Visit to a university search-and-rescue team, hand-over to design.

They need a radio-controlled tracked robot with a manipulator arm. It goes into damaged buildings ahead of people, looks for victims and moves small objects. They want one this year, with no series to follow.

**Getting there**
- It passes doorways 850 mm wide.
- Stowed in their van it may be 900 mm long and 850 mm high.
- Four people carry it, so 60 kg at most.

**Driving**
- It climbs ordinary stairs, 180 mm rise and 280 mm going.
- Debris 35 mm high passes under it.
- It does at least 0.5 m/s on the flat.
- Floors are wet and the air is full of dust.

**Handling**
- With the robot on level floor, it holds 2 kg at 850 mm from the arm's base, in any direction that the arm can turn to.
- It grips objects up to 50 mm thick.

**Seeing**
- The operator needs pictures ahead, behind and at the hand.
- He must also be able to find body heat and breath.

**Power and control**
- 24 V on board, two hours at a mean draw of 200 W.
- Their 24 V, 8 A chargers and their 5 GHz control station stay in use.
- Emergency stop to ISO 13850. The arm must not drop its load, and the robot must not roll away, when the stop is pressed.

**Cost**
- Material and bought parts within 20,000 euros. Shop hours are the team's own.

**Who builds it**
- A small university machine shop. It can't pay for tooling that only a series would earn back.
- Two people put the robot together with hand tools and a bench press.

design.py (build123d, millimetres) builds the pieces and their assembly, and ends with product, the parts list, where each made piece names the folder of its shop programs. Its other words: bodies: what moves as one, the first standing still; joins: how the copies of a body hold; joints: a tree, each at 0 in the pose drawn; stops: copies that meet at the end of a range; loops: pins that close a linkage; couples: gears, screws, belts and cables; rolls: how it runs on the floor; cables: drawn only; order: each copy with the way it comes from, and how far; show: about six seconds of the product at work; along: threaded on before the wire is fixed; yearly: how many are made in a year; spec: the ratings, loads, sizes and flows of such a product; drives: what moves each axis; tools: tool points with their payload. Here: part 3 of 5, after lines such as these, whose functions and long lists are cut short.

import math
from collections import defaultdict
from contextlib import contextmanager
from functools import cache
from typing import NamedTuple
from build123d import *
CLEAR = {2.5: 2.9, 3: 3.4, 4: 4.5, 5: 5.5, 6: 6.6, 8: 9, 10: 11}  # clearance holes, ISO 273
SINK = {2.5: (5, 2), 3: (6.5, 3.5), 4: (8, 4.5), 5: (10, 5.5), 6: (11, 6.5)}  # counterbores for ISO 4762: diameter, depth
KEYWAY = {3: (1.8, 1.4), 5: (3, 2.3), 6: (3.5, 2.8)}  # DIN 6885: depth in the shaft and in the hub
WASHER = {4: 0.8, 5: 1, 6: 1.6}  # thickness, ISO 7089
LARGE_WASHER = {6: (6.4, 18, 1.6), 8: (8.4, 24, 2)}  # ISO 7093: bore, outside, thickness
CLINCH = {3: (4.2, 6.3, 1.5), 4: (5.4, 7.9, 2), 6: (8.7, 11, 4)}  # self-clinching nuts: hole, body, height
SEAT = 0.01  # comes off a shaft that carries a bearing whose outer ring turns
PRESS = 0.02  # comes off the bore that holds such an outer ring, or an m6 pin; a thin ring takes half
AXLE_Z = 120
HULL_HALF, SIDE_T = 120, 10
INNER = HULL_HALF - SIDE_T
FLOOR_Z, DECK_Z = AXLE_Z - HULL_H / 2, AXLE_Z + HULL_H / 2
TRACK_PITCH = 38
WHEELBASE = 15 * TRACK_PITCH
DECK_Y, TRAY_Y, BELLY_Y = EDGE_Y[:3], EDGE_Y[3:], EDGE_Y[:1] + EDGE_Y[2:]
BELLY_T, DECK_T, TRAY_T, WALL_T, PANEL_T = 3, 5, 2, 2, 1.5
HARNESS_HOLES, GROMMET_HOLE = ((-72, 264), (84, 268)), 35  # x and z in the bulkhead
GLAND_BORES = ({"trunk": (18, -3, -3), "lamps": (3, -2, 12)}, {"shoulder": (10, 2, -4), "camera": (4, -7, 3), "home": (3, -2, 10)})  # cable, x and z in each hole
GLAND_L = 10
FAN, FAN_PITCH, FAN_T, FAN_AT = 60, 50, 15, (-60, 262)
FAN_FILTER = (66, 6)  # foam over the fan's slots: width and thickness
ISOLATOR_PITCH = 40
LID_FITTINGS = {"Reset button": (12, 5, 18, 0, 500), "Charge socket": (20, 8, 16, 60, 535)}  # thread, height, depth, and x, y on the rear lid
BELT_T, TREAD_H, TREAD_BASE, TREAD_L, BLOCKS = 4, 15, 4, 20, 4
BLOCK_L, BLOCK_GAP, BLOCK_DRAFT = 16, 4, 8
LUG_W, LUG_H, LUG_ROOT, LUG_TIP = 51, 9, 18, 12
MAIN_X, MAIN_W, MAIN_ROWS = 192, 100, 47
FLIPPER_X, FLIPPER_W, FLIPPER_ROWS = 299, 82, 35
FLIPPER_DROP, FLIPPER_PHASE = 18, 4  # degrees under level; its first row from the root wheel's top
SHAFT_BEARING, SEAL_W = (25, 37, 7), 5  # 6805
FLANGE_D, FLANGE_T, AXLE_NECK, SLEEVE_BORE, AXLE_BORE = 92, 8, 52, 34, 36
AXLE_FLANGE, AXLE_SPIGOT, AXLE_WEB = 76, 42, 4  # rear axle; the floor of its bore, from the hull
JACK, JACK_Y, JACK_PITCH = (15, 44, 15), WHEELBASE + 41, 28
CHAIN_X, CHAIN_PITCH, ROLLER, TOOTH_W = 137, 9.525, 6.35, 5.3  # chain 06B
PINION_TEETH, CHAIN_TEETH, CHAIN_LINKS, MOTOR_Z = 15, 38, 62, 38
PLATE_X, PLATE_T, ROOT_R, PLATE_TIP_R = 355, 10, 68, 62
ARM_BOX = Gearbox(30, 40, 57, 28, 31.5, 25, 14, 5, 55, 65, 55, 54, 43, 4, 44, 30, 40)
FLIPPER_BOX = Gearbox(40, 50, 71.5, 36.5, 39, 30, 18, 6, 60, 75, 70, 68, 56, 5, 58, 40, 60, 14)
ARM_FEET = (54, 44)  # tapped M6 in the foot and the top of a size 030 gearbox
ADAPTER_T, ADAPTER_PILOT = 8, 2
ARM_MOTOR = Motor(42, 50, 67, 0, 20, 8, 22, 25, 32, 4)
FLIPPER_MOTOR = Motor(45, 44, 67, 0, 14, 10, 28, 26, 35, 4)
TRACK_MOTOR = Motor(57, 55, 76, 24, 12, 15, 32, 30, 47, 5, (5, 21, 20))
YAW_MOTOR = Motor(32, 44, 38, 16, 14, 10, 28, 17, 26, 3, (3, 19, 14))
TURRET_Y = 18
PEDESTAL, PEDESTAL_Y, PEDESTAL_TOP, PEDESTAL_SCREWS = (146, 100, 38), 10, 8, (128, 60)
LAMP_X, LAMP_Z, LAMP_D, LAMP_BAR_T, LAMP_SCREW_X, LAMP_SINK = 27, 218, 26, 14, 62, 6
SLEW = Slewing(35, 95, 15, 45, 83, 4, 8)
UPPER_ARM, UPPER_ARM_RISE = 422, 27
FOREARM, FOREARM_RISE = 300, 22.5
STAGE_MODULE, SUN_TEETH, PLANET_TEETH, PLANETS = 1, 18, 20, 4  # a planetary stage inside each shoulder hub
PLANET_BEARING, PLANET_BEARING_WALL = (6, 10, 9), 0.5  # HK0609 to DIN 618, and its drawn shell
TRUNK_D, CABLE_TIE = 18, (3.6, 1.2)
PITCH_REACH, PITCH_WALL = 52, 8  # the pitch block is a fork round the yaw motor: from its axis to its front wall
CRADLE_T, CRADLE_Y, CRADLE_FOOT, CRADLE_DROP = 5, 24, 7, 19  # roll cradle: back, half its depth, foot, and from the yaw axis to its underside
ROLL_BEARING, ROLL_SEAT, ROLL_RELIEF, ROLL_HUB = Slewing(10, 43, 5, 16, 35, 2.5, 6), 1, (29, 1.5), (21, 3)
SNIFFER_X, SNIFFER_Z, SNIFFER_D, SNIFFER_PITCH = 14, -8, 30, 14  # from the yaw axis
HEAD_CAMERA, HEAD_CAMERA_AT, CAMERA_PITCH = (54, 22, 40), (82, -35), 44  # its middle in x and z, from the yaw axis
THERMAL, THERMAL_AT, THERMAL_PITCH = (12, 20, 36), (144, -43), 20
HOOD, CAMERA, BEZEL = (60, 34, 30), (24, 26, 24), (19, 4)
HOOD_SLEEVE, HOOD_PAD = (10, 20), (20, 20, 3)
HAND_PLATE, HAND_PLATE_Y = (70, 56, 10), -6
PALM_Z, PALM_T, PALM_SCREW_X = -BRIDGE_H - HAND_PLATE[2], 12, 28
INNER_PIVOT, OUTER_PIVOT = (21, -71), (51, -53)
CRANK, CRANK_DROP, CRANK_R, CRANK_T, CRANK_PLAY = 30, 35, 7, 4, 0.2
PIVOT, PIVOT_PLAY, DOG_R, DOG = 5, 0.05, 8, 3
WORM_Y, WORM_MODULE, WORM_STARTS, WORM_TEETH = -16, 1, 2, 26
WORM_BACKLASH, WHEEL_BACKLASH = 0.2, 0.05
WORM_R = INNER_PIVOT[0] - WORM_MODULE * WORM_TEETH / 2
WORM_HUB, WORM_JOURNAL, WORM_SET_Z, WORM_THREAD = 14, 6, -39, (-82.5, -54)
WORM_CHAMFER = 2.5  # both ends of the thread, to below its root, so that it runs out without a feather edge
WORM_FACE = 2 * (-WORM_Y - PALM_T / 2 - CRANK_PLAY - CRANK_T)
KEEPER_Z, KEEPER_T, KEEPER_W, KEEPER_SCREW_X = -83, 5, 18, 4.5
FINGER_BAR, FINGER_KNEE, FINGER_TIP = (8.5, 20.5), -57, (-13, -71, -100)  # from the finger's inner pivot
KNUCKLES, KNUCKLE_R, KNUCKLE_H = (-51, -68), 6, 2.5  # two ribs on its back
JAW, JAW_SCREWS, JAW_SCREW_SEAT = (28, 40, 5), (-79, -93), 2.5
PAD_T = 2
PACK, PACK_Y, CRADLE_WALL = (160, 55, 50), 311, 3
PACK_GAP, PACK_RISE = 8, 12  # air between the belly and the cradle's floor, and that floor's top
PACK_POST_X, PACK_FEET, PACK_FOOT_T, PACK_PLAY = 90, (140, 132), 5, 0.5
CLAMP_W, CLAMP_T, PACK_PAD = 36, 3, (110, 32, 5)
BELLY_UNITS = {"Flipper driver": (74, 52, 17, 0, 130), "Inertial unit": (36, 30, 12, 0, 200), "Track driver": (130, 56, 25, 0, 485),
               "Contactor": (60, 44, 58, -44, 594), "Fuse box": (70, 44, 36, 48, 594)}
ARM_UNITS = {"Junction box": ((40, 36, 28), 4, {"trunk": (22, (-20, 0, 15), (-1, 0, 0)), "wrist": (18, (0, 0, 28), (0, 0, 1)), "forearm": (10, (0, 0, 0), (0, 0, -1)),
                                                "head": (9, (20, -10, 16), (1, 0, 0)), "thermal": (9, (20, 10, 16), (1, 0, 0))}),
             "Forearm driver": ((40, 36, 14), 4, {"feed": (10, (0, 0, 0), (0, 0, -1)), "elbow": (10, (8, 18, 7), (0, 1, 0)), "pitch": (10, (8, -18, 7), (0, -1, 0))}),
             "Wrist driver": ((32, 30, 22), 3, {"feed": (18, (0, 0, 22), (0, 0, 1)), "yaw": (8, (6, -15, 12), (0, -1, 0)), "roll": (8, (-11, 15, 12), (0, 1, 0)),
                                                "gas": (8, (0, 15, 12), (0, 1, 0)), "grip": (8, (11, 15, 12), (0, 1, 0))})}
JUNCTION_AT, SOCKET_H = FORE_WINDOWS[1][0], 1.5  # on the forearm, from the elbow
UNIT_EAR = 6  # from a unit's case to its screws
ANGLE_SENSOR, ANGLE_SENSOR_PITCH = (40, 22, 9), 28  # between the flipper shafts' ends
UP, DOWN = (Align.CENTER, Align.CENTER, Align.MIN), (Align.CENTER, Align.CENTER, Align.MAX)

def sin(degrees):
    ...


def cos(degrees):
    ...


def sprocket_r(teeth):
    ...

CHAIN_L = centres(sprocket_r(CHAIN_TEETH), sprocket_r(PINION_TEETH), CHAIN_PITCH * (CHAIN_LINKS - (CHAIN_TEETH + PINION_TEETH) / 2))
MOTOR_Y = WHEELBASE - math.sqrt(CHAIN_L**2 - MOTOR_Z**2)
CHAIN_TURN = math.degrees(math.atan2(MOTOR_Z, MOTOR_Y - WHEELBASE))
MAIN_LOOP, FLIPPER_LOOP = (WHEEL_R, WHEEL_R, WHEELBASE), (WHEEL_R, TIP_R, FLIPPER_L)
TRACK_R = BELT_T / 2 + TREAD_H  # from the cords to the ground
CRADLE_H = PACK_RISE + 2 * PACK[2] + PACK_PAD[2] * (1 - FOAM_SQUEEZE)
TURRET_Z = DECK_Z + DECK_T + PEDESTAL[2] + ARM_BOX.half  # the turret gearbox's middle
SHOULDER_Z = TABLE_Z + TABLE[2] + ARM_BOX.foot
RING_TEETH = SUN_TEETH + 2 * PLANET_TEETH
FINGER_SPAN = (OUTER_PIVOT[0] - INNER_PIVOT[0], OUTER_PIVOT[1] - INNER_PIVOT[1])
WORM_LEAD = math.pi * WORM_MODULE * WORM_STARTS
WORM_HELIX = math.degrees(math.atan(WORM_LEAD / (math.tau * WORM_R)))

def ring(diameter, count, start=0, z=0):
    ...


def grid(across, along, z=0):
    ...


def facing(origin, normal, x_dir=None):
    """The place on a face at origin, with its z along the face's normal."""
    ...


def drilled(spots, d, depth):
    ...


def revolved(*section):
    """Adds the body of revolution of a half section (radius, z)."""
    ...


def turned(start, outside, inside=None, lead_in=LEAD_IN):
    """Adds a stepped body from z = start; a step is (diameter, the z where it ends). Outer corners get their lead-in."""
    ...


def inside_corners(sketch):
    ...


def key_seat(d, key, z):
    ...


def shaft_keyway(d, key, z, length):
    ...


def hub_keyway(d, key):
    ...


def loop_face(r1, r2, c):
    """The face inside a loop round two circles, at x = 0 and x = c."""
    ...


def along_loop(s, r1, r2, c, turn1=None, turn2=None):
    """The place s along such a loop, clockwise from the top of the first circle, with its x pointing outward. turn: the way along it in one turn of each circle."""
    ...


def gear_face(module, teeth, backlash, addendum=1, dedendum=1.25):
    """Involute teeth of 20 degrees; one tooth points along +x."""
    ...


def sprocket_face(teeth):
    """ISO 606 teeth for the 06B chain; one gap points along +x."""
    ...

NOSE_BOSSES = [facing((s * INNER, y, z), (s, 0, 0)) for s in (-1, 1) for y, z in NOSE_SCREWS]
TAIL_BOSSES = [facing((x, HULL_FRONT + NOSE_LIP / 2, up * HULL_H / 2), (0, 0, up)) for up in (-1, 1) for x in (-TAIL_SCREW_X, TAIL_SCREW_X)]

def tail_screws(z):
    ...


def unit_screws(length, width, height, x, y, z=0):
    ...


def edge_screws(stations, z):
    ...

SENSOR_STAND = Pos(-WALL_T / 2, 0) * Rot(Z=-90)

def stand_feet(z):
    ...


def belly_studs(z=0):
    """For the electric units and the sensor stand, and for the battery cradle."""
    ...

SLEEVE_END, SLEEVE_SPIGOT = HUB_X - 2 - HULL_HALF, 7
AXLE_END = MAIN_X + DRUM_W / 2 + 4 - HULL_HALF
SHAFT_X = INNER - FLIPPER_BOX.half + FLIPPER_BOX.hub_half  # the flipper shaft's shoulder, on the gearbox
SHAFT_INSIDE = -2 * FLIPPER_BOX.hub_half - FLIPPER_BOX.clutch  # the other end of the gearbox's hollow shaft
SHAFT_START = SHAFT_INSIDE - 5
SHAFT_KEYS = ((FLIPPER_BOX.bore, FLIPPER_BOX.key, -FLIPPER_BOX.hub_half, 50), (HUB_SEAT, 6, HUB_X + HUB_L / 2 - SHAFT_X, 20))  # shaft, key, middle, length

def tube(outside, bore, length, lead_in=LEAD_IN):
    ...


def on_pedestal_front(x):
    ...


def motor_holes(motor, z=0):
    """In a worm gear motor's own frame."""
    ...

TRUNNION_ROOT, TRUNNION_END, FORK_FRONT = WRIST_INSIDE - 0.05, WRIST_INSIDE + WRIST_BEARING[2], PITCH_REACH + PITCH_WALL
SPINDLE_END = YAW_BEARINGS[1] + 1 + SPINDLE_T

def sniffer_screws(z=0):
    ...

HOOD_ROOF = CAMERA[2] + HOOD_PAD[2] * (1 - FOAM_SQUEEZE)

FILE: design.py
@cache
def make_finger():
    """The origin is its inner pivot; x outward, y up."""
    (inside, outside), (tip, tip_top, tip_end) = FINGER_BAR, FINGER_TIP
    span, slope = math.hypot(*FINGER_SPAN), math.degrees(math.atan2(FINGER_SPAN[1], FINGER_SPAN[0]))
    with BuildPart() as finger:
        with BuildSketch() as flat:
            with Locations(Rot(Z=slope) * Pos(span / 2, 0)):
                SlotCenterToCenter(span, 2 * CRANK_R)
            Polygon((0, 0), (0, -CRANK_R), (inside, -14), (inside, FINGER_KNEE), (tip, tip_top), (tip, tip_end), (3, tip_end), (outside, tip_top - 2), (outside, 0), FINGER_SPAN, align=None)
            fillet([v for v in flat.vertices() if v.Y < -10 and v.X > tip], 6)
            with Locations([(outside + KNUCKLE_H - KNUCKLE_R, y) for y in KNUCKLES]):
                Circle(KNUCKLE_R)
            fillet(inside_corners(flat.sketch_local), 5)
        extrude(amount=PALM_T / 2, both=True)
        drilled([Pos(0, 0, PALM_T / 2), Pos(*FINGER_SPAN, PALM_T / 2)], PIVOT + PIVOT_PLAY, PALM_T)
        back = [facing((outside, y, 0), (1, 0, 0)) for y in JAW_SCREWS]
        drilled(back, CLEAR[3], outside - tip)
        drilled(back, SINK[3][0], outside - JAW_SCREW_SEAT)
    return finger.part


@cache
def make_jaw():
    """Widens the fingertip, so that a bar gripped off its middle doesn't swing.."""
    with BuildPart() as jaw:
        with BuildSketch():
            RectangleRounded(*JAW[:2], 3)
        extrude(amount=JAW[2])
        drilled(grid(JAW_SCREWS[0] - JAW_SCREWS[1], 0, JAW[2]), 3, JAW[2])
    return jaw.part


@cache
def make_finger_pad():
    with BuildPart() as pad:
        with BuildSketch():
            RectangleRounded(*JAW[:2], 3)
        extrude(amount=PAD_T)
    return pad.part


def worm_gap(r):
    """Half the width of the worm's groove at radius r."""
    return math.pi * WORM_MODULE / 4 + WORM_BACKLASH / 2 + (r - WORM_R) * math.tan(math.radians(20))


def worm_blank():
    """The half section (radius, z) that the thread is cut from."""
    tip, (low, high) = WORM_R + WORM_MODULE, WORM_THREAD
    return [(0, low), (tip - WORM_CHAMFER, low), (tip, low + WORM_CHAMFER), (tip, high - WORM_CHAMFER), (tip - WORM_CHAMFER, high), (0, high)]


@cache
def make_gripper_worm():
    """Two starts, right hand; z as in the hand. A gap faces +x and -x at the wheels' height."""
    tip, root, high = WORM_R + WORM_MODULE, WORM_R - 1.25 * WORM_MODULE, WORM_THREAD[1]
    section = Face(Wire.make_polygon([(r, 0, s * worm_gap(r)) for r, s in ((root, -1), (tip + 0.2, -1), (tip + 0.2, 1), (root, 1))]))
    turn = Solid.sweep(section, Wire([Edge.make_helix(WORM_LEAD, WORM_LEAD, WORM_R)]), is_frenet=True)
    with BuildPart() as thread:
        with BuildSketch(Plane.XZ.rotated((0, 0, 45))):
            Polygon(*worm_blank(), align=None)
        revolve(axis=Axis.Z)
        for k in range(-3, 4):
            for start in range(WORM_STARTS):
                add(Pos(0, 0, INNER_PIVOT[1] + k * WORM_LEAD) * Rot(Z=360 * start / WORM_STARTS) * turn, mode=Mode.SUBTRACT)
    top = PALM_Z + HAND_PLATE[2] - 1.5
    with BuildPart() as worm:
        turned(KEEPER_Z - KEEPER_T, [(WORM_JOURNAL, KEEPER_Z + 0.1), (2 * root - 1, high + 7), (2 * tip, PALM_Z - 0.1), (WORM_HUB, top)])
        add(thread.part)
        drilled([Pos(0, 0, top)], 6, 15)
        drilled([Pos(0, 0, top)], 5.8, 16.5)  # room under the reamer
        drilled([facing((0, -WORM_HUB / 2, WORM_SET_Z), (0, -1, 0))], 3, WORM_HUB / 2)
    return worm.part


@cache
def make_worm_wheel():
    """A tooth points toward the worm, on -x; the drive pin lies along its link."""
    twist = math.degrees(WORM_FACE * math.tan(math.radians(WORM_HELIX)) / (WORM_MODULE * WORM_TEETH / 2))
    teeth = Pos(0, 0, -WORM_FACE / 2) * Rot(Z=-twist / 2) * gear_face(WORM_MODULE, WORM_TEETH, WHEEL_BACKLASH)
    with BuildPart() as wheel:
        add(Solid.extrude_linear_with_rotation(teeth, (0, 0, 0), (0, 0, WORM_FACE), twist))
        drilled([Pos(0, 0, WORM_FACE / 2)], PIVOT - PRESS, WORM_FACE)
        drilled([Rot(Z=-CRANK_DROP) * Pos(DOG_R, 0, WORM_FACE / 2)], DOG - PRESS, WORM_FACE)
    return wheel.part


# ================================================================ standard parts
CAP_HEAD = {2.5: (4.5, 2), 3: (5.5, 2.5), 4: (7, 3), 5: (8.5, 4), 6: (10, 5), 8: (13, 6), 10: (16, 8)}  # ISO 4762: diameter, socket
BUTTON_HEAD = {3: (5.7, 1.65, 2), 4: (7.6, 2.2, 2.5), 5: (9.5, 2.75, 3), 6: (10.5, 3.3, 4), 8: (14, 4.4, 5), 10: (17.5, 5.5, 6)}  # ISO 7380: diameter, height, socket
HEX_HEAD = {5: (8, 3.5), 6: (10, 4)}  # ISO 4017: across flats, height
SUNK_HEAD = {8: (17.92, 5)}  # ISO 10642: diameter, socket


def socket(z, across, depth):
    with BuildSketch(Plane.XY.offset(z)) as key:
        RegularPolygon(across / 2, 6, major_radius=False)
    extrude(key.sketch, amount=-depth, mode=Mode.SUBTRACT)


def shank(d, length):
    return [(0, -length), (0.38 * d, -length), (d / 2, 0.12 * d - length), (d / 2, 0)]


@cache
def make_cap_screw(d, length):
    head, across = CAP_HEAD[d]
    with BuildPart() as screw:
        revolved(*shank(d, length), (head / 2, 0), (head / 2, 0.9 * d), (0.45 * head, d), (0, d))
        socket(d, across, 0.55 * d)
    return screw.part


@cache
def make_button_screw(d, length):
    head, height, across = BUTTON_HEAD[d]
    with BuildPart() as screw:
        revolved(*shank(d, length), (head / 2, 0), (head / 2, 0.15 * height), (0.43 * head, 0.55 * height), (0.24 * head, height), (0, height))
        socket(height, across, 0.6 * height)
    return screw.part


@cache
def make_hex_screw(d, length):
    across, height = HEX_HEAD[d]
    with BuildPart() as screw:
        revolved(*shank(d, length), (0, 0))
        with BuildSketch():
            RegularPolygon(across / 2, 6, major_radius=False)
        extrude(amount=height)
    return screw.part


@cache
def make_sunk_screw(d, length):
    head, across = SUNK_HEAD[d]
    with BuildPart() as screw:
        revolved(*shank(d, length)[:-1], (d / 2, (d - head) / 2), (head / 2, 0), (0, 0))
        socket(0, across, 0.4 * d)
    return screw.part


@cache
def make_stud(d, length):
    """Self-clinching; its head lies flush in the sheet."""
    with BuildPart() as stud:
        revolved(*[(r, -z) for r, z in shank(d, length)], (0, 0))
    return stud.part


@cache
def make_threaded_rod(d, length):
    with BuildPart() as rod:
        revolved(*shank(d, length), (0, 0))
    return rod.part


@cache
def make_clinch_nut(d):
    hole, body, height = CLINCH[d]
    with BuildPart() as nut:
        Cylinder(body / 2, height, align=UP)
        Cylinder(hole / 2, 0.9, align=DOWN)
        Cylinder(d / 2, 3 * height, mode=Mode.SUBTRACT)
    return nut.part


@cache
def make_tapping_screw(d, length):
    with BuildPart() as screw:
        revolved(*shank(d, length), (d - 0.1, 0), (d - 0.1, 0.5 * d), (0.6 * d, 0.8 * d), (0, 0.8 * d))
        with Locations(Pos(0, 0, 0.8 * d), Pos(0, 0, 0.8 * d) * Rot(Z=90)):
            Box(d, 0.2 * d, 0.4 * d, align=DOWN, mode=Mode.SUBTRACT)
    return screw.part


@cache
def make_set_screw(d, length):
    with BuildPart() as screw:
        revolved(*shank(d, length), (0, 0))
        socket(0, d / 2, 0.45 * d)
    return screw.part


@cache
def make_nut(d, across, height, collar=0):
    with BuildPart() as nut:
        with BuildSketch():
            RegularPolygon(across / 2, 6, major_radius=False)
        extrude(amount=height)
        if collar:
            Cylinder(0.46 * across, height + collar, align=UP)
        Cylinder(d / 2, 100, mode=Mode.SUBTRACT)
    return nut.part


@cache
def make_washer(bore, outside, thick):
    with BuildPart() as washer:
        Cylinder(outside / 2, thick, align=UP)
        Cylinder(bore / 2, thick, align=UP, mode=Mode.SUBTRACT)
    return washer.part

@cache
def make_insert(d, length):
    with BuildPart() as insert:
        Cylinder(d / 2 + 0.5, length, align=DOWN)
        Cylinder(d / 2, length, align=DOWN, mode=Mode.SUBTRACT)
    return insert.part


@cache
def make_dowel(d, length):
    with BuildPart() as pin:
        turned(0, [(d, length)])
    return pin.part


@cache
def make_key(width, length):
    """DIN 6885 A."""
    with BuildPart() as key:
        with BuildSketch():
            SlotOverall(length, width)
        extrude(amount=width)
        chamfer(key.edges().group_by(Axis.Z)[0] + key.edges().group_by(Axis.Z)[-1], 0.3)
    return key.part


@cache
def make_circlip(floor, thick, lug, back):
    """DIN 471, as it sits in its groove."""
    inner = floor / 2
    with BuildPart() as clip:
        with BuildSketch():
            with Locations((0, 0.2 * back)):
                Circle(inner + 0.8 * back)
            with Locations((0, -0.6 * inner)):
                Rectangle(3.2 * back, inner + lug, align=(Align.CENTER, Align.MAX))
            Circle(inner + lug, mode=Mode.INTERSECT)
            Circle(inner, mode=Mode.SUBTRACT)
            Rectangle(back, inner + 2 * lug, align=(Align.CENTER, Align.MAX), mode=Mode.SUBTRACT)
            with Locations([(x, -inner - 0.45 * lug) for x in (-1.05 * back, 1.05 * back)]):
                Circle(back / 4, mode=Mode.SUBTRACT)
        extrude(amount=thick)
    return clip.part


def race(bore, outside):
    return bore + 0.32 * (outside - bore)


@cache
def make_inner_ring(bore, outside, width):
    return tube(race(bore, outside), bore, width)


@cache
def make_outer_ring(bore, outside, width, flange=0):
    """With the balls and the seals."""
    with BuildPart() as outer:
        turned(0, [(flange, 1)] * bool(flange) + [(outside, width)], [(race(bore, outside) + 0.1, width)])
        drilled([Pos(0, 0, width), Rot(X=180)], outside - 0.25 * (outside - bore), 0.4)
    return outer.part


@cache
def make_planet_bearing_shell():
    (bore, outside, width), wall = PLANET_BEARING, PLANET_BEARING_WALL
    with BuildPart() as shell:
        turned(0, [(outside, width)], [(bore + wall, wall), (outside - 2 * wall, width - wall), (bore + wall, width)], 0.2)
    return shell.part


@cache
def make_planet_bearing_rollers():
    (bore, outside, width), wall = PLANET_BEARING, PLANET_BEARING_WALL
    end = width - wall - 0.1
    with BuildPart() as rollers:
        turned(width - end, [(outside - 2 * wall - SEAT, end)], [(bore + SEAT, end)], 0.2)
    return rollers.part


@cache
def make_shaft_seal():
    r, outside = SHAFT_BEARING[0] / 2, SHAFT_BEARING[1] / 2
    with BuildPart() as seal:
        revolved((r + 1.2, SEAL_W), (r + 1.2, 3), (r, 1.6), (r + 1.4, 0.4), (r + 2.4, 0.4), (r + 2.4, 3.5), (outside - 1.6, 3.5), (outside - 1.6, 0), (outside - 0.5, 0), (outside, 0.5), (outside, SEAL_W))
    return seal.part


@cache
def make_slew_ring(size, outer):
    """Crossed roller bearing; the row of rollers is the ridge on the inner ring."""
    bore, outside, width = size[:3]
    p, h, c = (bore + outside) / 4 + 0.5, 0.28 * width, width / 2
    with BuildPart() as slew:
        if outer:
            revolved((p + 0.25, 0), (outside / 2, 0), (outside / 2, width), (p + 0.25, width), (p + 0.25, c + h), (p + 0.25 + h, c), (p + 0.25, c - h))
            chamfer(slew.edges().filter_by(GeomType.CIRCLE).group_by(SortBy.RADIUS)[-1], width / 20)
            drilled(size.outer_holes(width), CLEAR[size.screw], width)
            if size == SLEW:
                drilled(size.outer_holes(width), *SINK[size.screw])
        else:
            revolved((bore / 2, 0), (p - 0.25, 0), (p - 0.25, c - h), (p, c - h), (p + h, c), (p, c + h), (p - 0.25, c + h), (p - 0.25, width), (bore / 2, width))
            chamfer(slew.edges().filter_by(GeomType.CIRCLE).group_by(SortBy.RADIUS)[0], width / 20)
            drilled(size.inner_holes(width), size.screw, width)
    return slew.part


@cache
def make_foam(length, width, thick):
    """As it is before it is squeezed."""
    with BuildPart() as pad:
        Box(length, width, thick, align=DOWN)
    return pad.part


@cache
def make_axle_plug():
    with BuildPart() as plug:
        turned(-12, [(AXLE_BORE + 0.08, 0), (AXLE_BORE + 6, 2)])
        drilled([Rot(X=180) * Pos(0, 0, 12)], AXLE_BORE - 4, 12)
    return plug.part


@cache
def make_gland(hole):
    """A split rubber block in the bulkhead, whose bores grip the cables. z to the rear, y down."""
    with BuildPart() as gland:
        turned(-3, [(GROMMET_HOLE + 7, 0), (GROMMET_HOLE, WALL_T), (GROMMET_HOLE + 4, GLAND_L - 3)])
        for d, x, z in GLAND_BORES[hole].values():
            drilled([Pos(x, -z, GLAND_L)], d + 0.2, 2 * GLAND_L)
    return gland.part


@cache
def make_grommet(hole, panel, bore, rim):
    with BuildPart() as grommet:
        neck, bore, rim = hole / 2, bore / 2, rim / 2
        revolved((bore, -2), (rim - 1, -2), (rim, -1), (rim, 0), (neck, 0), (neck, panel), (rim, panel), (rim, panel + 1), (rim - 1, panel + 2), (bore, panel + 2))
    return grommet.part


# ================================================================ belts and chain
def belt_rows(loop, rows, phase):
    return [along_loop(phase + k * TRACK_PITCH, *loop) for k in range(rows)]


@cache
def make_belt(loop, rows, phase, width):
    """Its ends meet in a hinge lacing, whose pin pulls out to change it; drawn endless."""
    r1, r2, c = loop
    with BuildPart() as lug:
        with BuildSketch():
            Polygon((0, -LUG_ROOT / 2 - 1), (0, LUG_ROOT / 2 + 1), (-BELT_T / 2 - LUG_H, LUG_TIP / 2), (-BELT_T / 2 - LUG_H, -LUG_TIP / 2), align=None)
        extrude(amount=LUG_W / 2, both=True)
    with BuildPart() as belt:
        with BuildSketch():
            add(loop_face(r1 + BELT_T / 2, r2 + BELT_T / 2, c))
            add(loop_face(r1 - BELT_T / 2, r2 - BELT_T / 2, c), mode=Mode.SUBTRACT)
        extrude(amount=width / 2, both=True)
        with Locations(belt_rows(loop, rows, phase)):
            add(lug.part)
    return belt.part


def chain_pins():
    """From the chain wheel, at the origin, to the pinion on +x."""
    loop = (sprocket_r(CHAIN_TEETH), sprocket_r(PINION_TEETH), CHAIN_L)
    phase = (CHAIN_TURN - math.degrees(math.asin((loop[0] - loop[1]) / CHAIN_L))) * CHAIN_TEETH / 360 % 1
    return [along_loop((k + phase) * CHAIN_PITCH, *loop, CHAIN_TEETH * CHAIN_PITCH, PINION_TEETH * CHAIN_PITCH).position for k in range(CHAIN_LINKS)]


@cache
def make_chain():
    r1, r2, half = sprocket_r(CHAIN_TEETH), sprocket_r(PINION_TEETH), 4.1
    with BuildPart() as chain:
        with BuildSketch(Plane.XY.offset(2.9), Plane.XY.offset(-5.4)):
            add(loop_face(r1 + half, r2 + half, CHAIN_L))
            add(loop_face(r1 - half, r2 - half, CHAIN_L), mode=Mode.SUBTRACT)
        extrude(amount=2.5)
        with Locations(chain_pins()):
            Cylinder(ROLLER / 2, 5.8)
            Cylinder(1.64, 13.5)
    return chain.part


PINION_HUB, PINION_L, PINION_SET = 34, 19, 10


@cache
def make_chain_pinion():
    with BuildPart() as pinion:
        extrude(sprocket_face(PINION_TEETH), amount=TOOTH_W / 2, both=True)
        Cylinder(PINION_HUB / 2, PINION_L - TOOTH_W / 2, align=UP)
        Cylinder(TRACK_MOTOR.shaft / 2, 100, mode=Mode.SUBTRACT)
        hub_keyway(TRACK_MOTOR.shaft, 5)
        drilled([facing((PINION_HUB / 2, 0, PINION_SET), (1, 0, 0))], 5, PINION_HUB / 2)
    return pinion.part


# ================================================================ motors and gearboxes
MOTOR_THREAD, YAW_CAN = 12, 24


def motor_length(motor):
    return motor.head + motor.can + motor.brake + motor.encoder


def shaft_room(motor):
    drilled([Pos(0, 0, 2.5)], motor.shaft + 0.1, 10)
    drilled([Pos(0, 0, -5.95)], motor.shaft + 5, 4.1)


@cache
def make_gear_motor(motor):
    """Planetary head, motor, brake where it has one, and encoder with its sockets."""
    head, can, end = -motor.head, -motor.head - motor.can, -motor_length(motor)
    with BuildPart() as case:
        turned(end, [(0.9 * motor.d, end + motor.encoder)] + [(0.94 * motor.d, can)] * bool(motor.brake) + [(motor.d - 0.4, head - 1), (motor.d - 3, head), (motor.d, 0), (motor.boss, 2.5)])
        drilled(ring(motor.pcd, 4), motor.screw, MOTOR_THREAD)
        shaft_room(motor)
        with Locations((0, 0, end)):
            Box(*((30, 16) if motor.brake else (15, 10)), 4, align=DOWN)
    return case.part


@cache
def make_yaw_motor():
    """Planetary head, motor, brake and encoder; its lead leaves the motor's side toward +x."""
    motor, can = YAW_MOTOR, YAW_CAN
    with BuildPart() as case:
        turned(-motor_length(motor), [(can + 4, -motor.head - motor.can), (can, -motor.head), (motor.d, 0), (motor.boss, 2.5)])
        with Locations(facing((can / 2, 0, -PITCH_REACH), (1, 0, 0))):
            Cylinder(3.5, 2 * SOCKET_H)
        drilled(ring(motor.pcd, 4, 45), motor.screw, MOTOR_THREAD)
        shaft_room(motor)
    return case.part


@cache
def make_motor_shaft(motor):
    """With the last planet carrier, which keeps it in the head."""
    with BuildPart() as shaft:
        turned(-10, [(motor.shaft + 4, -6), (motor.shaft, motor.out)])
        if motor.key:
            shaft_keyway(motor.shaft, *motor.key)
        else:
            with Locations((motor.shaft - 1, 0, motor.out)):
                Box(motor.shaft, motor.shaft, motor.out - 6, align=DOWN, mode=Mode.SUBTRACT)
    return shaft.part


def worm_r(box):
    return box.centres / 4


def gearbox_threads(box):
    """Tapped holes: (places, diameter, depth)."""
    sides = [flip * p for flip in (Pos(), Rot(X=180)) for p in ring(box.pcd, 4, 45, box.half)]
    flange = [Pos(box.reach, box.centres) * Rot(Y=90) * p for p in grid(box.pattern, box.pattern)]
    feet = [facing((p.position.X, y, p.position.Y), (0, y, 0)) for y in (-box.foot, box.top) for p in grid(*ARM_FEET)] if box == ARM_BOX else []
    return [(sides, 6, 13), (flange, box.screw, 8), (feet, 6, 11)]


@cache
def make_gearbox_case(box):
    wheel, r = box.centres - worm_r(box), worm_r(box)
    front = Pos(-box.foot, box.centres) * Rot(Y=-90)  # the face with the worm's cap; its y is up
    with BuildPart() as case:
        with Locations((0, (box.top - box.foot) / 2)):
            Box(2 * box.foot, box.top + box.foot, 2 * box.half)
        fillet(case.edges().filter_by(Axis.Z), 3)
        with BuildSketch(Plane.XY.offset(box.half - 5), Plane.XY.offset(-box.half)):  # cored sides round the output flange
            with Locations((0, (box.top - box.foot) / 2)):
                RectangleRounded(2 * box.foot - 6, box.top + box.foot - 26, 3)
            Circle(box.pcd / 2 + 5, mode=Mode.SUBTRACT)
        extrude(amount=5, mode=Mode.SUBTRACT)
        Cylinder(box.spigot / 2, 2 * box.half + 5)
        with Locations(Pos(box.reach, box.centres) * Rot(Y=90)):
            Cylinder(box.cap / 2 + 5, box.reach - box.foot, align=DOWN)
            Box(box.flange, box.flange, 8, align=DOWN)
            Cylinder(box.pilot / 2, ADAPTER_PILOT + 0.5, align=DOWN, mode=Mode.SUBTRACT)
            Cylinder(r + 1.55, box.reach + box.foot, align=DOWN, mode=Mode.SUBTRACT)
        Cylinder(wheel + 2, box.half * 0.7 + 0.2, mode=Mode.SUBTRACT)
        Cylinder(box.hub / 2 + 0.05, 200, mode=Mode.SUBTRACT)
        with Locations(front):
            Cylinder(box.cap / 2 + 3, 1, align=UP)
            Cylinder(box.cap / 2, 14, mode=Mode.SUBTRACT)
            with Locations(ring(box.cap + 12, 3, 90)):
                Cylinder(2, 8, mode=Mode.SUBTRACT)
            with Locations((0, -box.centres)):  # oil plug
                Cylinder(6, 2, align=UP)
                Cylinder(2.5, 4, mode=Mode.SUBTRACT)
            with Locations([(x, -box.centres - box.foot / 2 - 3) for x in (-6.5, 0, 6.5)]):  # cooling grooves
                Box(3, box.foot * 0.7, 6, mode=Mode.SUBTRACT)
            with Locations([(x, y - box.centres) for x in (3.5 - box.half, box.half - 3.5) for y in (12 - box.foot, box.top - 12)]):
                Box(7, 4, 10, mode=Mode.SUBTRACT)
        for spots, d, depth in gearbox_threads(box):
            if spots:
                drilled(spots, d, depth)
    return case.part


@cache
def make_gearbox_cap(box):
    with BuildPart() as cap:
        turned(0, [(box.cap, 7)])
    return cap.part


@cache
def make_gearbox_wheel(box):
    """The bronze wheel on its hollow shaft, with the disc springs and the ring nut of its slip clutch where it has one."""
    half = box.half * 0.35
    clutch = [(box.hub + 10, -box.hub_half - 5), (box.hub + 20, -box.hub_half - 1)] if box.clutch else []
    with BuildPart() as wheel:
        turned(-box.hub_half - box.clutch, clutch + [(box.hub, -half), (2 * (box.centres - worm_r(box)) - 0.6, half), (box.hub, box.hub_half)], [(box.bore, box.hub_half)])
        hub_keyway(box.bore, box.key)
    return wheel.part


@cache
def make_gearbox_worm(box, motor):
    """In the motor's frame; its hollow end takes the flatted shaft."""
    start, middle, journal = ADAPTER_T + ADAPTER_PILOT + 0.2, ADAPTER_T + box.reach, 2 * worm_r(box) + 3
    with BuildPart() as worm:
        turned(start, [(journal, middle - box.centres), (2 * worm_r(box), middle + box.centres * 0.7), (journal, middle + box.foot - 7.2)])
        with BuildSketch():
            Circle(motor.shaft / 2 + 0.01)
            with Locations((motor.shaft - 0.99, 0)):
                Rectangle(motor.shaft, motor.shaft, mode=Mode.SUBTRACT)
        extrude(amount=motor.out + 1, mode=Mode.SUBTRACT)
    return worm.part


@cache
def make_worm_motor(motor):
    """The gear case, with the output's angle sensor inside and one socket for it and the motor."""
    length, _, height = motor.box
    with BuildPart() as case:
        with Locations((length / 2 - motor.nose, 0)):
            Box(*motor.box, align=UP)
        fillet(case.edges().filter_by(Axis.X).group_by(Axis.Z)[-1], 8)
        Cylinder(motor.boss / 2, 0.8, align=DOWN)
        Cylinder(motor.shaft / 2 + 0.05, 2 * height - 4, mode=Mode.SUBTRACT)
        with Locations((0, 0, height / 2)):
            Cylinder(motor.shaft + 0.5, motor.shaft + 0.1, mode=Mode.SUBTRACT)
        with Locations(facing(*motor.socket)):
            Cylinder(4.5, SOCKET_H, align=UP)
        drilled([p * Rot(X=180) for p in motor_holes(motor)], motor.screw, 2 * motor.screw)
    return case.part


@cache
def make_worm_motor_can(motor):
    with BuildPart() as can:
        turned(0, [motor.can, (10, motor.can[1] + 2.4)])
    return can.part


@cache
def make_worm_motor_shaft(motor):
    """With its worm wheel. A flat faces -y, a keyway +x."""
    d, height = motor.shaft, motor.box[2]
    with BuildPart() as shaft:
        turned(-motor.out, [(d, (height - d) / 2), (2 * d, (height + d) / 2), (d, height - 3)])
        if motor.key:
            shaft_keyway(motor.shaft, *motor.key)
        else:
            with Locations((0, 0.5 - motor.shaft, -motor.out)):
                Box(motor.shaft, motor.shaft, motor.out - 3, align=UP, mode=Mode.SUBTRACT)
    return shaft.part


# ================================================================ electric units
@cache
def make_unit(length, width, height):
    """A finned case on a base with two ears, with a row of sockets along its front and its rear."""
    with BuildPart() as unit:
        with BuildSketch():
            RectangleRounded(length + 2 * UNIT_EAR + 10, min(width, 24), 3)
        extrude(amount=2)
        Box(length, width - 8, height, align=UP)
        Box(0.7 * length, width, 0.6 * height, align=UP)
        with Locations((0, 0, height)), GridLocations(7, 0, int(length // 7) - 1, 1):
            Box(3.5, width, 0.15 * height, align=DOWN, mode=Mode.SUBTRACT)
        drilled(grid(length + 2 * UNIT_EAR, 0, 2), CLEAR[4], 2)
    return unit.part


@cache
def make_arm_unit(name):
    """A closed case on a base with two ears, with a round socket for each cable."""
    (length, width, height), screw, sockets = ARM_UNITS[name]
    with BuildPart() as unit:
        with BuildSketch():
            RectangleRounded(length + 2 * UNIT_EAR + 10, 16, 3)
        extrude(amount=2)
        Box(length, width, height, align=UP)
        for d, at, out in sockets.values():
            with Locations(facing(at, out)):
                Cylinder(d / 2, SOCKET_H, align=UP)
        drilled(grid(length + 2 * UNIT_EAR, 0, 2), CLEAR[screw], 2)
    return unit.part


@cache
def make_angle_sensor():
    with BuildPart() as sensor:
        with BuildSketch():
            SlotOverall(*ANGLE_SENSOR[:2])
        extrude(amount=ANGLE_SENSOR[2])
        drilled(grid(ANGLE_SENSOR_PITCH, 0, ANGLE_SENSOR[2]), CLEAR[4], ANGLE_SENSOR[2])
    return sensor.part


@cache
def make_lid_fitting(name):
    """A button, or a socket under its cap; z = 0 on the lid."""
    thread, height, depth = LID_FITTINGS[name][:3]
    with BuildPart() as fitting:
        turned(-depth, [(thread, 0), (thread + 4, 2), (thread, height)])
    return fitting.part


@cache
def make_cable_tie():
    """Drawn tight, it bites into the trunk's sleeve."""
    width, thick = CABLE_TIE
    with BuildPart() as tie:
        Cylinder(TRUNK_D / 2 + thick, width)
        with Locations((TRUNK_D / 2, 0)):
            Box(4.6, 6.4, 6.2, align=(Align.MIN, Align.CENTER, Align.CENTER))
        Cylinder(TRUNK_D / 2 - 0.3, 2 * width, mode=Mode.SUBTRACT)
    return tie.part


@cache
def make_battery_pack():
    with BuildPart() as pack:
        Box(*PACK, align=UP)
        fillet(pack.edges().filter_by(Axis.X), 4)
    return pack.part


@cache
def make_lamp():
    with BuildPart() as lamp:
        turned(0, [(LAMP_D + 3, 3), (LAMP_D, LAMP_BAR_T + 1)])
        drilled([Pos(0, 0, LAMP_BAR_T + 1)], LAMP_D - 5, 1.5)
        with Locations((0, 0, LAMP_BAR_T - 6)):
            Sphere(8, arc_size1=0)
    return lamp.part


def lens(spot, d, height):
    with Locations(spot):
        Cylinder(d / 2, height, align=UP)
    drilled([spot * Pos(0, 0, height)], 0.6 * d, 0.6)


@cache
def make_camera():
    with BuildPart() as camera:
        Box(*CAMERA, align=UP)
        front = facing((0, -CAMERA[1] / 2, CAMERA[2] / 2), (0, -1, 0))
        with BuildSketch(Plane(front)):
            RectangleRounded(BEZEL[0], BEZEL[0], 3)
        extrude(amount=BEZEL[1])
        lens(front * Pos(0, 0, BEZEL[1]), 13, 1.5)
    return camera.part


def back_holes(across, up):
    return [Rot(X=-90) * p for p in grid(across, up)]


@cache
def make_head_camera():
    """Its back lies on y = 0."""
    width, depth, height = HEAD_CAMERA
    with BuildPart() as camera:
        with Locations((0, -depth / 2)):
            Box(*HEAD_CAMERA)
        fillet(camera.edges().filter_by(Axis.Y), 3)
        with BuildSketch(Plane.XZ.offset(depth)):
            with Locations((width / 2 - 14, height / 2 - 14)):
                RectangleRounded(25, 25, 3)
        extrude(amount=3)
        lens(facing((width / 2 - 14, -depth - 3, height / 2 - 14), (0, -1, 0)), 14, 1)
        with Locations(Pos(width / 2, -depth / 2, -2) * Rot(Y=90)):
            Cylinder(5, 8, align=UP)  # its plug
        drilled(back_holes(CAMERA_PITCH, 0), 3, 9)
    return camera.part


@cache
def make_thermal_camera():
    with BuildPart() as camera:
        with Locations((0, -THERMAL[1] / 2)):
            Box(*THERMAL)
        fillet(camera.edges().filter_by(Axis.Y), 2)
        lens(facing((0, -THERMAL[1], 6), (0, -1, 0)), 9, 1.5)
        drilled(back_holes(0, THERMAL_PITCH), 2.5, 7)
    return camera.part


SNIFFER_T = 8


@cache
def make_sniffer():
    with BuildPart() as puck:
        turned(0, [(SNIFFER_D, SNIFFER_T)])
        drilled(sniffer_screws(SNIFFER_T), CLEAR[2.5], SNIFFER_T)
        with Locations([Rot(Z=180) * p for p in sniffer_screws(SNIFFER_T)]):  # the screws of its case
            Cylinder(2.25, 1.5, align=UP)
        drilled(ring(7, 6, 0, SNIFFER_T), 2, 2)
    return puck.part


HOME_H = 12


@cache
def make_home_sensor():
    with BuildPart() as sensor:
        with Locations((3, 0)):
            Box(18, 10, HOME_H, align=UP)
        fillet(sensor.edges().filter_by(Axis.Y), 2)
        drilled([Pos(0, 0, HOME_H)], CLEAR[3], HOME_H)
    return sensor.part


@cache
def make_stop_button():
    with BuildPart() as button:
        revolved((0, -13), (11, -13), (11, 0), (14.75, 0), (14.75, 11), (9, 11), (9, 20), (20, 20), (20, 39), (0, 39))
        fillet(button.edges().group_by(Axis.Z)[-1], 9.5)
    return button.part


@cache
def make_stop_contacts():
    """With the nut that holds the button."""
    with BuildPart() as contacts:
        Cylinder(14.5, 12, align=DOWN)
        with Locations((0, 0, -12)):
            Box(29.5, 29.5, 6, align=DOWN)
            with GridLocations(10, 0, 2, 1):
                Box(9.7, 38, 33, align=DOWN)
        drilled([Pos()], 22, 11.5)
    return contacts.part


@cache
def make_isolator():
    """z = 0 under the lid."""
    with BuildPart() as switch:
        Box(ISOLATOR_PITCH + 12, 44, 36, align=DOWN)
        fillet(switch.edges().filter_by(Axis.Z), 6)
        Cylinder(12.5, 8, align=UP)
        with BuildSketch(Plane.XY.offset(8)):
            SlotOverall(24, 8, rotation=90)
        extrude(amount=12)
        with Locations(grid(24, 0, -36)):
            Cylinder(3, 12, align=DOWN)
        drilled(grid(ISOLATOR_PITCH, 0), 4, 9)
    return switch.part


@cache
def make_aerial():
    with BuildPart() as aerial:
        turned(-9, [(6, 0), (11, 20), (8, 60)])
    return aerial.part


@cache
def make_fan():
    with BuildPart() as fan:
        with BuildSketch():
            RectangleRounded(FAN, FAN, 4)
            Circle(FAN / 2 - 1.5, mode=Mode.SUBTRACT)
            Circle(14.5)
        extrude(amount=FAN_T)
        with Locations([Rot(Z=360 * k / 7) * Pos(21.5, 0, FAN_T / 2) * Rot(X=40) for k in range(7)]):
            Box(15.5, 14, 1)
        drilled(grid(FAN_PITCH, FAN_PITCH, FAN_T), CLEAR[4], FAN_T)
    return fan.part


@cache
def make_fan_filter():
    """On the rear wall's outside, with holes round the fan's screw heads; the fan blows inward through it."""
    width, thick = FAN_FILTER
    with BuildPart() as mat:
        Box(width, width, thick, align=UP)
        drilled(grid(FAN_PITCH, FAN_PITCH, thick), BUTTON_HEAD[4][0] + 1, thick)
    return mat.part


# ================================================================ where each copy goes, in the order of assembly
places, bodies, named = defaultdict(list), defaultdict(list, hull=[]), {}
joins, joints, stops, couples, loops, drives, benches = [], [], [], [], [], [], [[]]
X, Y, Z = Vector(1, 0, 0), Vector(0, 1, 0), Vector(0, 0, 1)
SIDES = {"left": -1, "right": 1}
FLIP = Rot(X=180)


def side(s):
    """On the front axle: x to the rear, z outward."""
    return facing((0, 0, AXLE_Z), X * s, Y)


def flipper(s):
    return facing((0, 0, AXLE_Z), X * s, (0, -cos(FLIPPER_DROP), -sin(FLIPPER_DROP)))


def stance():
    edge = BLOCK_L / 2 - 1 - (TREAD_H - TREAD_BASE) * math.tan(math.radians(BLOCK_DRAFT))
    soles = lambda place, *belt: [(place * row * Pos(TRACK_R, e)).position for row in belt_rows(*belt) for e in (-edge, edge)]
    ends, pitch = (soles(flipper(-1), FLIPPER_LOOP, FLIPPER_ROWS, FLIPPER_PHASE), soles(side(1), MAIN_LOOP, MAIN_ROWS, 0)), FLIPPER_DROP / 3
    for _ in range(3):
        front, rear = (min(points, key=lambda p: p.rotate(Axis.X, -pitch).Z) for points in ends)
        pitch = math.degrees(math.atan2(rear.Z - front.Z, rear.Y - front.Y))
    return Pos(0, 0, -rear.rotate(Axis.X, -pitch).Z) * Rot(X=-pitch)


STANCE = stance()


def numbers(vector):
    return [round(v, 6) + 0 for v in vector]


def point(at):
    return numbers((STANCE * Pos(at)).position)


def heading(way):
    return numbers((STANCE * Pos(way)).position - STANCE.position)


def axis_of(place):
    return Plane(place).z_dir


def copy_of(piece, body, place):
    places[piece].append(STANCE * place)
    bodies[body].append(name := f"{piece}-{len(places[piece])}")
    return name


def step(names, way=Z, travel=40):
    benches[-1].append({"put": list(names), "from": heading(way), "travel": travel})


def put(piece, body, *spots, way=None, travel=40, join=None):
    """Copies of one piece; each comes in along its own z unless a way is given. join: (kind, the copies that it is joined to)."""
    names, ways = [copy_of(piece, body, spot) for spot in spots], defaultdict(list)
    for name, spot in zip(names, spots):
        ways[tuple(numbers(axis_of(spot) if way is None else way))].append(name)
        joins.extend([name, other, join[0]] for other in (join or ())[1:])
    for direction, together in ways.items():
        step(together, direction, travel)
    return names[0] if len(names) == 1 else names


def unit(parts, way=Z, travel=40):
    """The parts of one bought unit, each as (piece, body, place)."""
    step(names := [copy_of(*part) for part in parts], way, travel)
    return names


def screws(kind, d, length, body, spots):
    """Each screw in metal that has no lock nut goes in with medium thread-locking compound, which the joins leave out."""
    return put(f"{kind} screw M{d}x{length}", body, *spots, travel=length + 2)


def on_washers(kind, d, length, body, spots, large=False):
    put(f"{'Large washer' if large else 'Washer'} M{d}", body, *spots, travel=10)
    screws(kind, d, length, body, [spot * Pos(0, 0, LARGE_WASHER[d][2] if large else WASHER[d]) for spot in spots])


def lock_nuts(d, body, spots, washers=False):
    if washers:
        put(f"Washer M{d}", body, *spots, travel=15)
    put(f"Lock nut M{d}", body, *[spot * Pos(0, 0, WASHER[d] * washers) for spot in spots], travel=15)


def bearing(code, place, inner_body, outer_body, housing, way):
    inner, outer = unit([(f"Bearing {code} inner ring", inner_body, place), (f"Bearing {code} outer ring", outer_body, place)], way, 20)
    joins.append([outer, housing, "press"])
    return inner


def key(body, shaft, d, width, z, length):
    put(f"Key {width}x{length}", body, shaft * key_seat(d, width, z), travel=8)


def wound(piece, body, place):
    benches[-1].append({"put": [name := copy_of(piece, body, place)], "in_place": "wound"})
    return name


@contextmanager
def aside(group, way=Z, travel=60):
    """What is built inside goes in as one."""
    benches.append([])
    yield
    steps = benches.pop()
    benches[-1].append({"group": group, "steps": steps})
    step(["@" + group], way, travel)


def hinge(name, on, place, limits=None, axis=None, moves=None):
    joints.append({"name": name, "type": "hinge", "on": on, "moves": moves or name, "at": point(place.position), "axis": heading(axis or axis_of(place))})
    if limits:
        joints[-1]["range"] = list(limits)


def upper_arm(s):
    return facing((0, TURRET_Y, SHOULDER_Z), X * s, (0, cos(UPPER_ARM_RISE), sin(UPPER_ARM_RISE)))


def shoulder(s):
    """In the shoulder gearbox: x to the rear, z outward."""
    return facing((0, TURRET_Y, SHOULDER_Z), X * s, Y)


def sun(s):
    """A shoulder shaft, turned so that its teeth mesh."""
    return shoulder(s) * Rot(Z=s * (180 - UPPER_ARM_RISE * RING_TEETH) / SUN_TEETH)


AT_TURRET = Pos(0, TURRET_Y, TURRET_Z)
AT_SHOULDER = shoulder(1)
AT_ELBOW = facing((upper_arm(1) * Pos(UPPER_ARM, 0)).position, -X, (0, -cos(FOREARM_RISE), sin(FOREARM_RISE)))
AT_PITCH = Pos((AT_ELBOW * Pos(FOREARM, 0)).position)
AT_FORK = AT_ELBOW * Pos(FOREARM, 0) * Rot(Z=-FOREARM_RISE)  # x to the front, z to the left
AT_YAW = AT_PITCH * Pos(0, -FORK_FRONT - SPINDLE_END - CRADLE_Y)
AT_HAND = AT_YAW * Pos(0, 0, ROLL_SEAT - CRADLE_DROP - ROLL_BEARING.width - ROLL_HUB[1])
UPRIGHT = Plane.XZ.location  # x to the right, y up, z to the front


def worm_drive(joint, size, box, motor, case, wheel, on, moves, rating, motor_piece=None, wheel_joint=None):
    """A worm gearbox with its adapter and planetary gear motor. wheel_joint: the worm wheel's own hinge, where a further stage follows."""
    rotor, at_motor = f"{joint} worm", case * Pos(box.reach + ADAPTER_T, box.centres) * Rot(Y=-90)
    motor_piece = motor_piece or f"{size} motor"
    _, _, worm, wormwheel = unit([(f"{size} gearbox case", on, case), (f"{size} gearbox cap", on, case * Pos(7 - box.foot, box.centres) * Rot(Y=-90)),
                                  (f"{size} gearbox worm", rotor, at_motor), (f"{size} gearbox wheel", moves, wheel)])
    with aside(f"{joint} motor", -axis_of(at_motor), motor.out):
        by = unit([(motor_piece, on, at_motor), (f"{motor_piece} shaft", rotor, at_motor)])
        put(f"{size} motor adapter", on, at_motor)
        screws("Cap", motor.screw, 12, on, [at_motor * p for p in ring(motor.pcd, 4, 0, ADAPTER_T + ADAPTER_PILOT - SINK[motor.screw][1])])
    screws("Cap", box.screw, 16, on, [at_motor * p * FLIP for p in grid(box.pattern, box.pattern)])
    hinge(rotor, on, at_motor)
    couples.append({"follows": rotor, "drive": wheel_joint or joint, "ratio": box.ratio, "between": [worm, wormwheel], "unit": True})
    drives.append({"joint": joint, "by": by, **rating})
    named[joint] = at_motor * Pos(0, 0, -motor_length(motor) - 4)


def worm_motor(name, motor, case, shaft, on, moves):
    """Returns its case and its shaft."""
    can = case * Pos(motor.box[0] - motor.nose, 0, motor.box[2] / 2) * Rot(Y=90)
    named[name] = case * facing(*motor.socket)
    return unit([(name, on, case), (f"{name} can", on, can), (f"{name} shaft", moves, shaft)], axis_of(case))[::2]


def arm_unit(name, body, place, screw_length):
    size, screw, _ = ARM_UNITS[name]
    named[name] = body, place
    put(name, body, place, travel=20)
    screws("Button", screw, screw_length, body, [place * p for p in unit_screws(*size, 0, 0, 2)])


def electric_units(units, z):
    """Returns the places of their fasteners."""
    for name, (*_, x, y) in units.items():
        put(name, "hull", Pos(x, y, z))
    return [p for size in units.values() for p in unit_screws(*size, z + 2)]


# A worm gearbox's rated torque is what it is sold for at this slow speed; the peak is what its motor gives for seconds. At 45% efficiency the worms lock themselves.
ARM_RATING = {"rated": 27, "peak": 55, "speed": 16.5}  # up to 3.1 N m at 110 rpm, through 40:1
SHOULDER_RATING = {"rated": 60, "peak": 70, "speed": 16.5}  # 1.1 N m, up to 1.3, at 355 rpm, through 40:1, and through 58:18 at 95% in the hubs
FLIPPER_RATING = {"rated": 45, "peak": 80, "speed": 30}  # 3 N m and 300 rpm, through 60:1; in a landing the clutch slips at 100 N m
PITCH_RATING = {"rated": 7, "peak": 10, "speed": 30}
YAW_RATING = {"rated": 6, "peak": 7.5, "speed": 90, "brake": True}
ROLL_RATING = {"rated": 1, "peak": 2, "speed": 60}
GRIP_RATING = {"rated": 2.6, "peak": 5, "speed": 28}  # 0.5 N m and 60 rpm, through 13:1 at 0.4: 43 to 75 N on each pad
TRACK_RATING = {"rated": 40, "peak": 80, "speed": 355, "brake": True}  # 16.5 N m and 150 rpm, through 38:15: 0.64 m/s


def build_side(name, s):
    """A side plate with its flipper drive, axles and track motor."""
    plate, out, arm, pinion = side(s) * Pos(0, 0, INNER), X * s, f"{name} flipper", f"{name} pinion"
    put("Side plate", "hull", plate)
    box_x = INNER - FLIPPER_BOX.half
    with aside(f"{name} flipper drive", -out, 20):
        worm_drive(arm, "Flipper", FLIPPER_BOX, FLIPPER_MOTOR, side(1) * Pos(0, 0, s * box_x), flipper(s) * Pos(0, 0, box_x), "hull", arm, FLIPPER_RATING)
    front, rear = side(s) * Pos(0, 0, HULL_HALF), side(s) * Pos(WHEELBASE, 0, HULL_HALF)
    with aside(f"{name} sleeve", out, 20):
        sleeve = put("Sleeve", "hull", front)
        bearing("6805", front * Pos(0, 0, -SLEEVE_SPIGOT), arm, "hull", sleeve, -out)
        bearing("6805", front * Pos(0, 0, SLEEVE_END - SEAL_W - SHAFT_BEARING[2]), arm, "hull", sleeve, out)
        put("Shaft seal", "hull", front * Pos(0, 0, SLEEVE_END - SEAL_W), join=("press", sleeve))
    screws("Cap", 6, 30, "hull", [front * p for p in ring(FLIPPER_BOX.pcd, 4, 45, FLANGE_T)])
    shaft = flipper(s) * Pos(0, 0, SHAFT_X)
    with aside(f"{name} flipper shaft", out, 340):
        put("Flipper shaft", arm, shaft)
        for seat in SHAFT_KEYS:
            key(arm, shaft, *seat)
    put("Circlip 18", arm, shaft * Pos(0, 0, SHAFT_INSIDE - 1.35), way=-out, travel=10)
    put("Magnet bolt", arm, shaft * Pos(0, 0, SHAFT_START) * FLIP, travel=12)
    hinge(arm, "hull", flipper(s) * Pos(0, 0, PLATE_X), (-180, 180), X)
    named[f"{name} axle"] = put("Rear axle", "hull", rear)
    put("Axle clamp", "hull", plate * Pos(WHEELBASE, 0) * FLIP)
    screws("Cap", 10, 30, "hull", [rear * Pos(0, 0, AXLE_WEB)])
    jack = plate * Pos(JACK_Y, 0) * FLIP
    put("Jack block", "hull", jack)
    screws("Cap", 5, 25, "hull", [jack * p for p in grid(0, JACK_PITCH, JACK[2])])
    screws("Cap", 6, 35, "hull", [jack * facing((JACK[0] / 2, 0, JACK[2] / 2), X)])
    motor, chain = plate * Pos(MOTOR_Y, MOTOR_Z), side(s) * Pos(WHEELBASE, 0, CHAIN_X) * Rot(Z=CHAIN_TURN)
    pin = max(chain_pins(), key=lambda p: p.X)
    turn = math.degrees(math.atan2(pin.Y, pin.X - CHAIN_L)) + 4 * 360 / PINION_TEETH
    shaft = motor * Rot(Z=CHAIN_TURN + turn)
    by = unit([("Track motor", "hull", motor * Rot(Z=45)), ("Track motor shaft", pinion, shaft)], -out)
    on_washers("Hex", 5, 20, "hull", [motor * p for p in ring(TRACK_MOTOR.pcd, 4, 45, SIDE_T)])
    key(pinion, shaft, TRACK_MOTOR.shaft, *TRACK_MOTOR.key)
    sprocket = shaft * Pos(0, 0, CHAIN_X - INNER) * FLIP
    named[pinion], named[f"{name} chain"] = put("Chain pinion", pinion, sprocket, way=out), chain
    screws("Set", 5, 8, pinion, [sprocket * Pos(TRACK_MOTOR.shaft / 2 + 5 - KEYWAY[5][0] + 8, 0, PINION_SET) * Rot(Y=90)])
    hinge(pinion, "hull", motor, axis=X)
    drives.append({"joint": f"{name} track", "by": by, **TRACK_RATING})


def camera_under_hood(group, place, body):
    put("Camera", body, place * Pos(0, 3))
    with aside(group):
        put("Camera pad", body, place * Pos(0, 3, HOOD_ROOF), way=-Z, join=("glue", put("Camera hood", body, place)))
    put("Hood sleeve", body, *[place * p for p in grid(ARM_FEET[1], 0)])
    on_washers("Cap", 6, 30, body, [place * p for p in grid(ARM_FEET[1], 0, HOOD_SLEEVE[1])])


def close_end(piece, place, bosses, way):
    with aside(piece.lower(), way):
        put("Insert M5", "hull", *[place * p for p in bosses], join=("press", put(piece, "hull", place)))  # knurled, and melted in


def close_tail():
    """Last, when the main tracks have been tensioned through its opening and their axles clamped."""
    for name, s in SIDES.items():
        put("Axle plug", "hull", side(s) * Pos(WHEELBASE, 0, HULL_HALF + AXLE_END), join=("press", named[f"{name} axle"]))
    close_end("Tail", Pos(0, WHEELBASE, AXLE_Z) * Rot(Z=180), TAIL_BOSSES, Y)
    screws("Button", 5, 12, "hull", tail_screws(DECK_Z + TRAY_T) + [p * FLIP for p in tail_screws(FLOOR_Z - BELLY_T)])

def build_hull():
    for name, s in SIDES.items():
        with aside(f"{name} side", X * s, 220):
            build_side(name, s)
    with aside("belly", -Z, 110):
        belly = put("Belly", "hull", Pos(0, 0, FLOOR_Z - BELLY_T))
        for length, spots in zip((12, 16), belly_studs(FLOOR_Z - BELLY_T)):
            put(f"Stud M4x{length}", "hull", *spots, way=-Z, travel=20, join=("press", belly))
        with aside("angle sensors"):
            put("Sensor stand", "hull", Pos(0, 0, FLOOR_Z) * SENSOR_STAND)
            left, right = (side(s) * Pos(0, 0, WALL_T / 2) for s in SIDES.values())
            put("Angle sensor", "hull", left, right)
            screws("Button", 4, 25, "hull", [left * p for p in grid(ANGLE_SENSOR_PITCH, 0, ANGLE_SENSOR[2])])
            lock_nuts(4, "hull", [right * p for p in grid(ANGLE_SENSOR_PITCH, 0, ANGLE_SENSOR[2])])
        lock_nuts(4, "hull", [SENSOR_STAND * p for p in stand_feet(FLOOR_Z + WALL_T)])
        lock_nuts(4, "hull", electric_units(BELLY_UNITS, FLOOR_Z))
        packs = Pos(0, PACK_Y, FLOOR_Z)
        cradle = put("Battery cradle", "hull", packs)
        lock_nuts(4, "hull", belly_studs(FLOOR_Z + PACK_FOOT_T)[1], washers=True)
        put("Insert M5", "hull", *[packs * p for p in grid(2 * PACK_POST_X, 0, CRADLE_H)], join=("press", cradle))  # knurled, and melted in
    screws("Button", 5, 12, "hull", [p * FLIP for p in edge_screws(BELLY_Y, FLOOR_Z - BELLY_T)])
    close_end("Nose", Pos(0, 0, AXLE_Z), NOSE_BOSSES, -Y)
    screws("Button", 5, 20, "hull", [Pos(0, 0, AXLE_Z) * p * Pos(0, 0, SIDE_T) for p in NOSE_BOSSES])
    for layer in (0, 1):
        for y in (-PACK[1] / 2, PACK[1] / 2):
            put("Battery pack", "hull", packs * Pos(0, y, PACK_RISE + layer * PACK[2]), travel=160)
    with aside("battery clamp"):
        put("Battery pad", "hull", packs * Pos(0, 0, CRADLE_H), way=-Z, join=("glue", put("Battery clamp", "hull", packs * Pos(0, 0, CRADLE_H))))
    screws("Cap", 5, 12, "hull", [packs * p for p in grid(2 * PACK_POST_X, 0, CRADLE_H + CLAMP_T)])


def build_deck():
    pedestal = Pos(0, PEDESTAL_Y, DECK_Z + DECK_T)
    with aside("deck"):
        put("Pedestal", "hull", pedestal)
        with aside("turret drive"):
            worm_drive("turret", "Arm", ARM_BOX, ARM_MOTOR, facing(AT_TURRET.position, -Z, Y), AT_TURRET, "hull", "turret", ARM_RATING)
        screws("Cap", 6, 16, "hull", [AT_TURRET * p * FLIP for p in ring(ARM_BOX.pcd, 4, 45, -ARM_BOX.half - PEDESTAL_TOP)])
        bar = pedestal * on_pedestal_front(0)
        put("White lamp", "hull", bar * Pos(-LAMP_X, 0))
        put("Amber lamp", "hull", bar * Pos(LAMP_X, 0))
        put("Lamp bar", "hull", bar)
        on_washers("Button", 5, 16, "hull", [bar * p for p in grid(2 * LAMP_SCREW_X, 0, LAMP_BAR_T - LAMP_SINK)])
        put("Deck", "hull", Pos(0, 0, DECK_Z), way=-Z)
        screws("Button", 6, 16, "hull", [pedestal * p * FLIP for p in grid(*PEDESTAL_SCREWS, -DECK_T)])
    screws("Black", 5, 16, "hull", edge_screws(DECK_Y, DECK_Z + DECK_T))
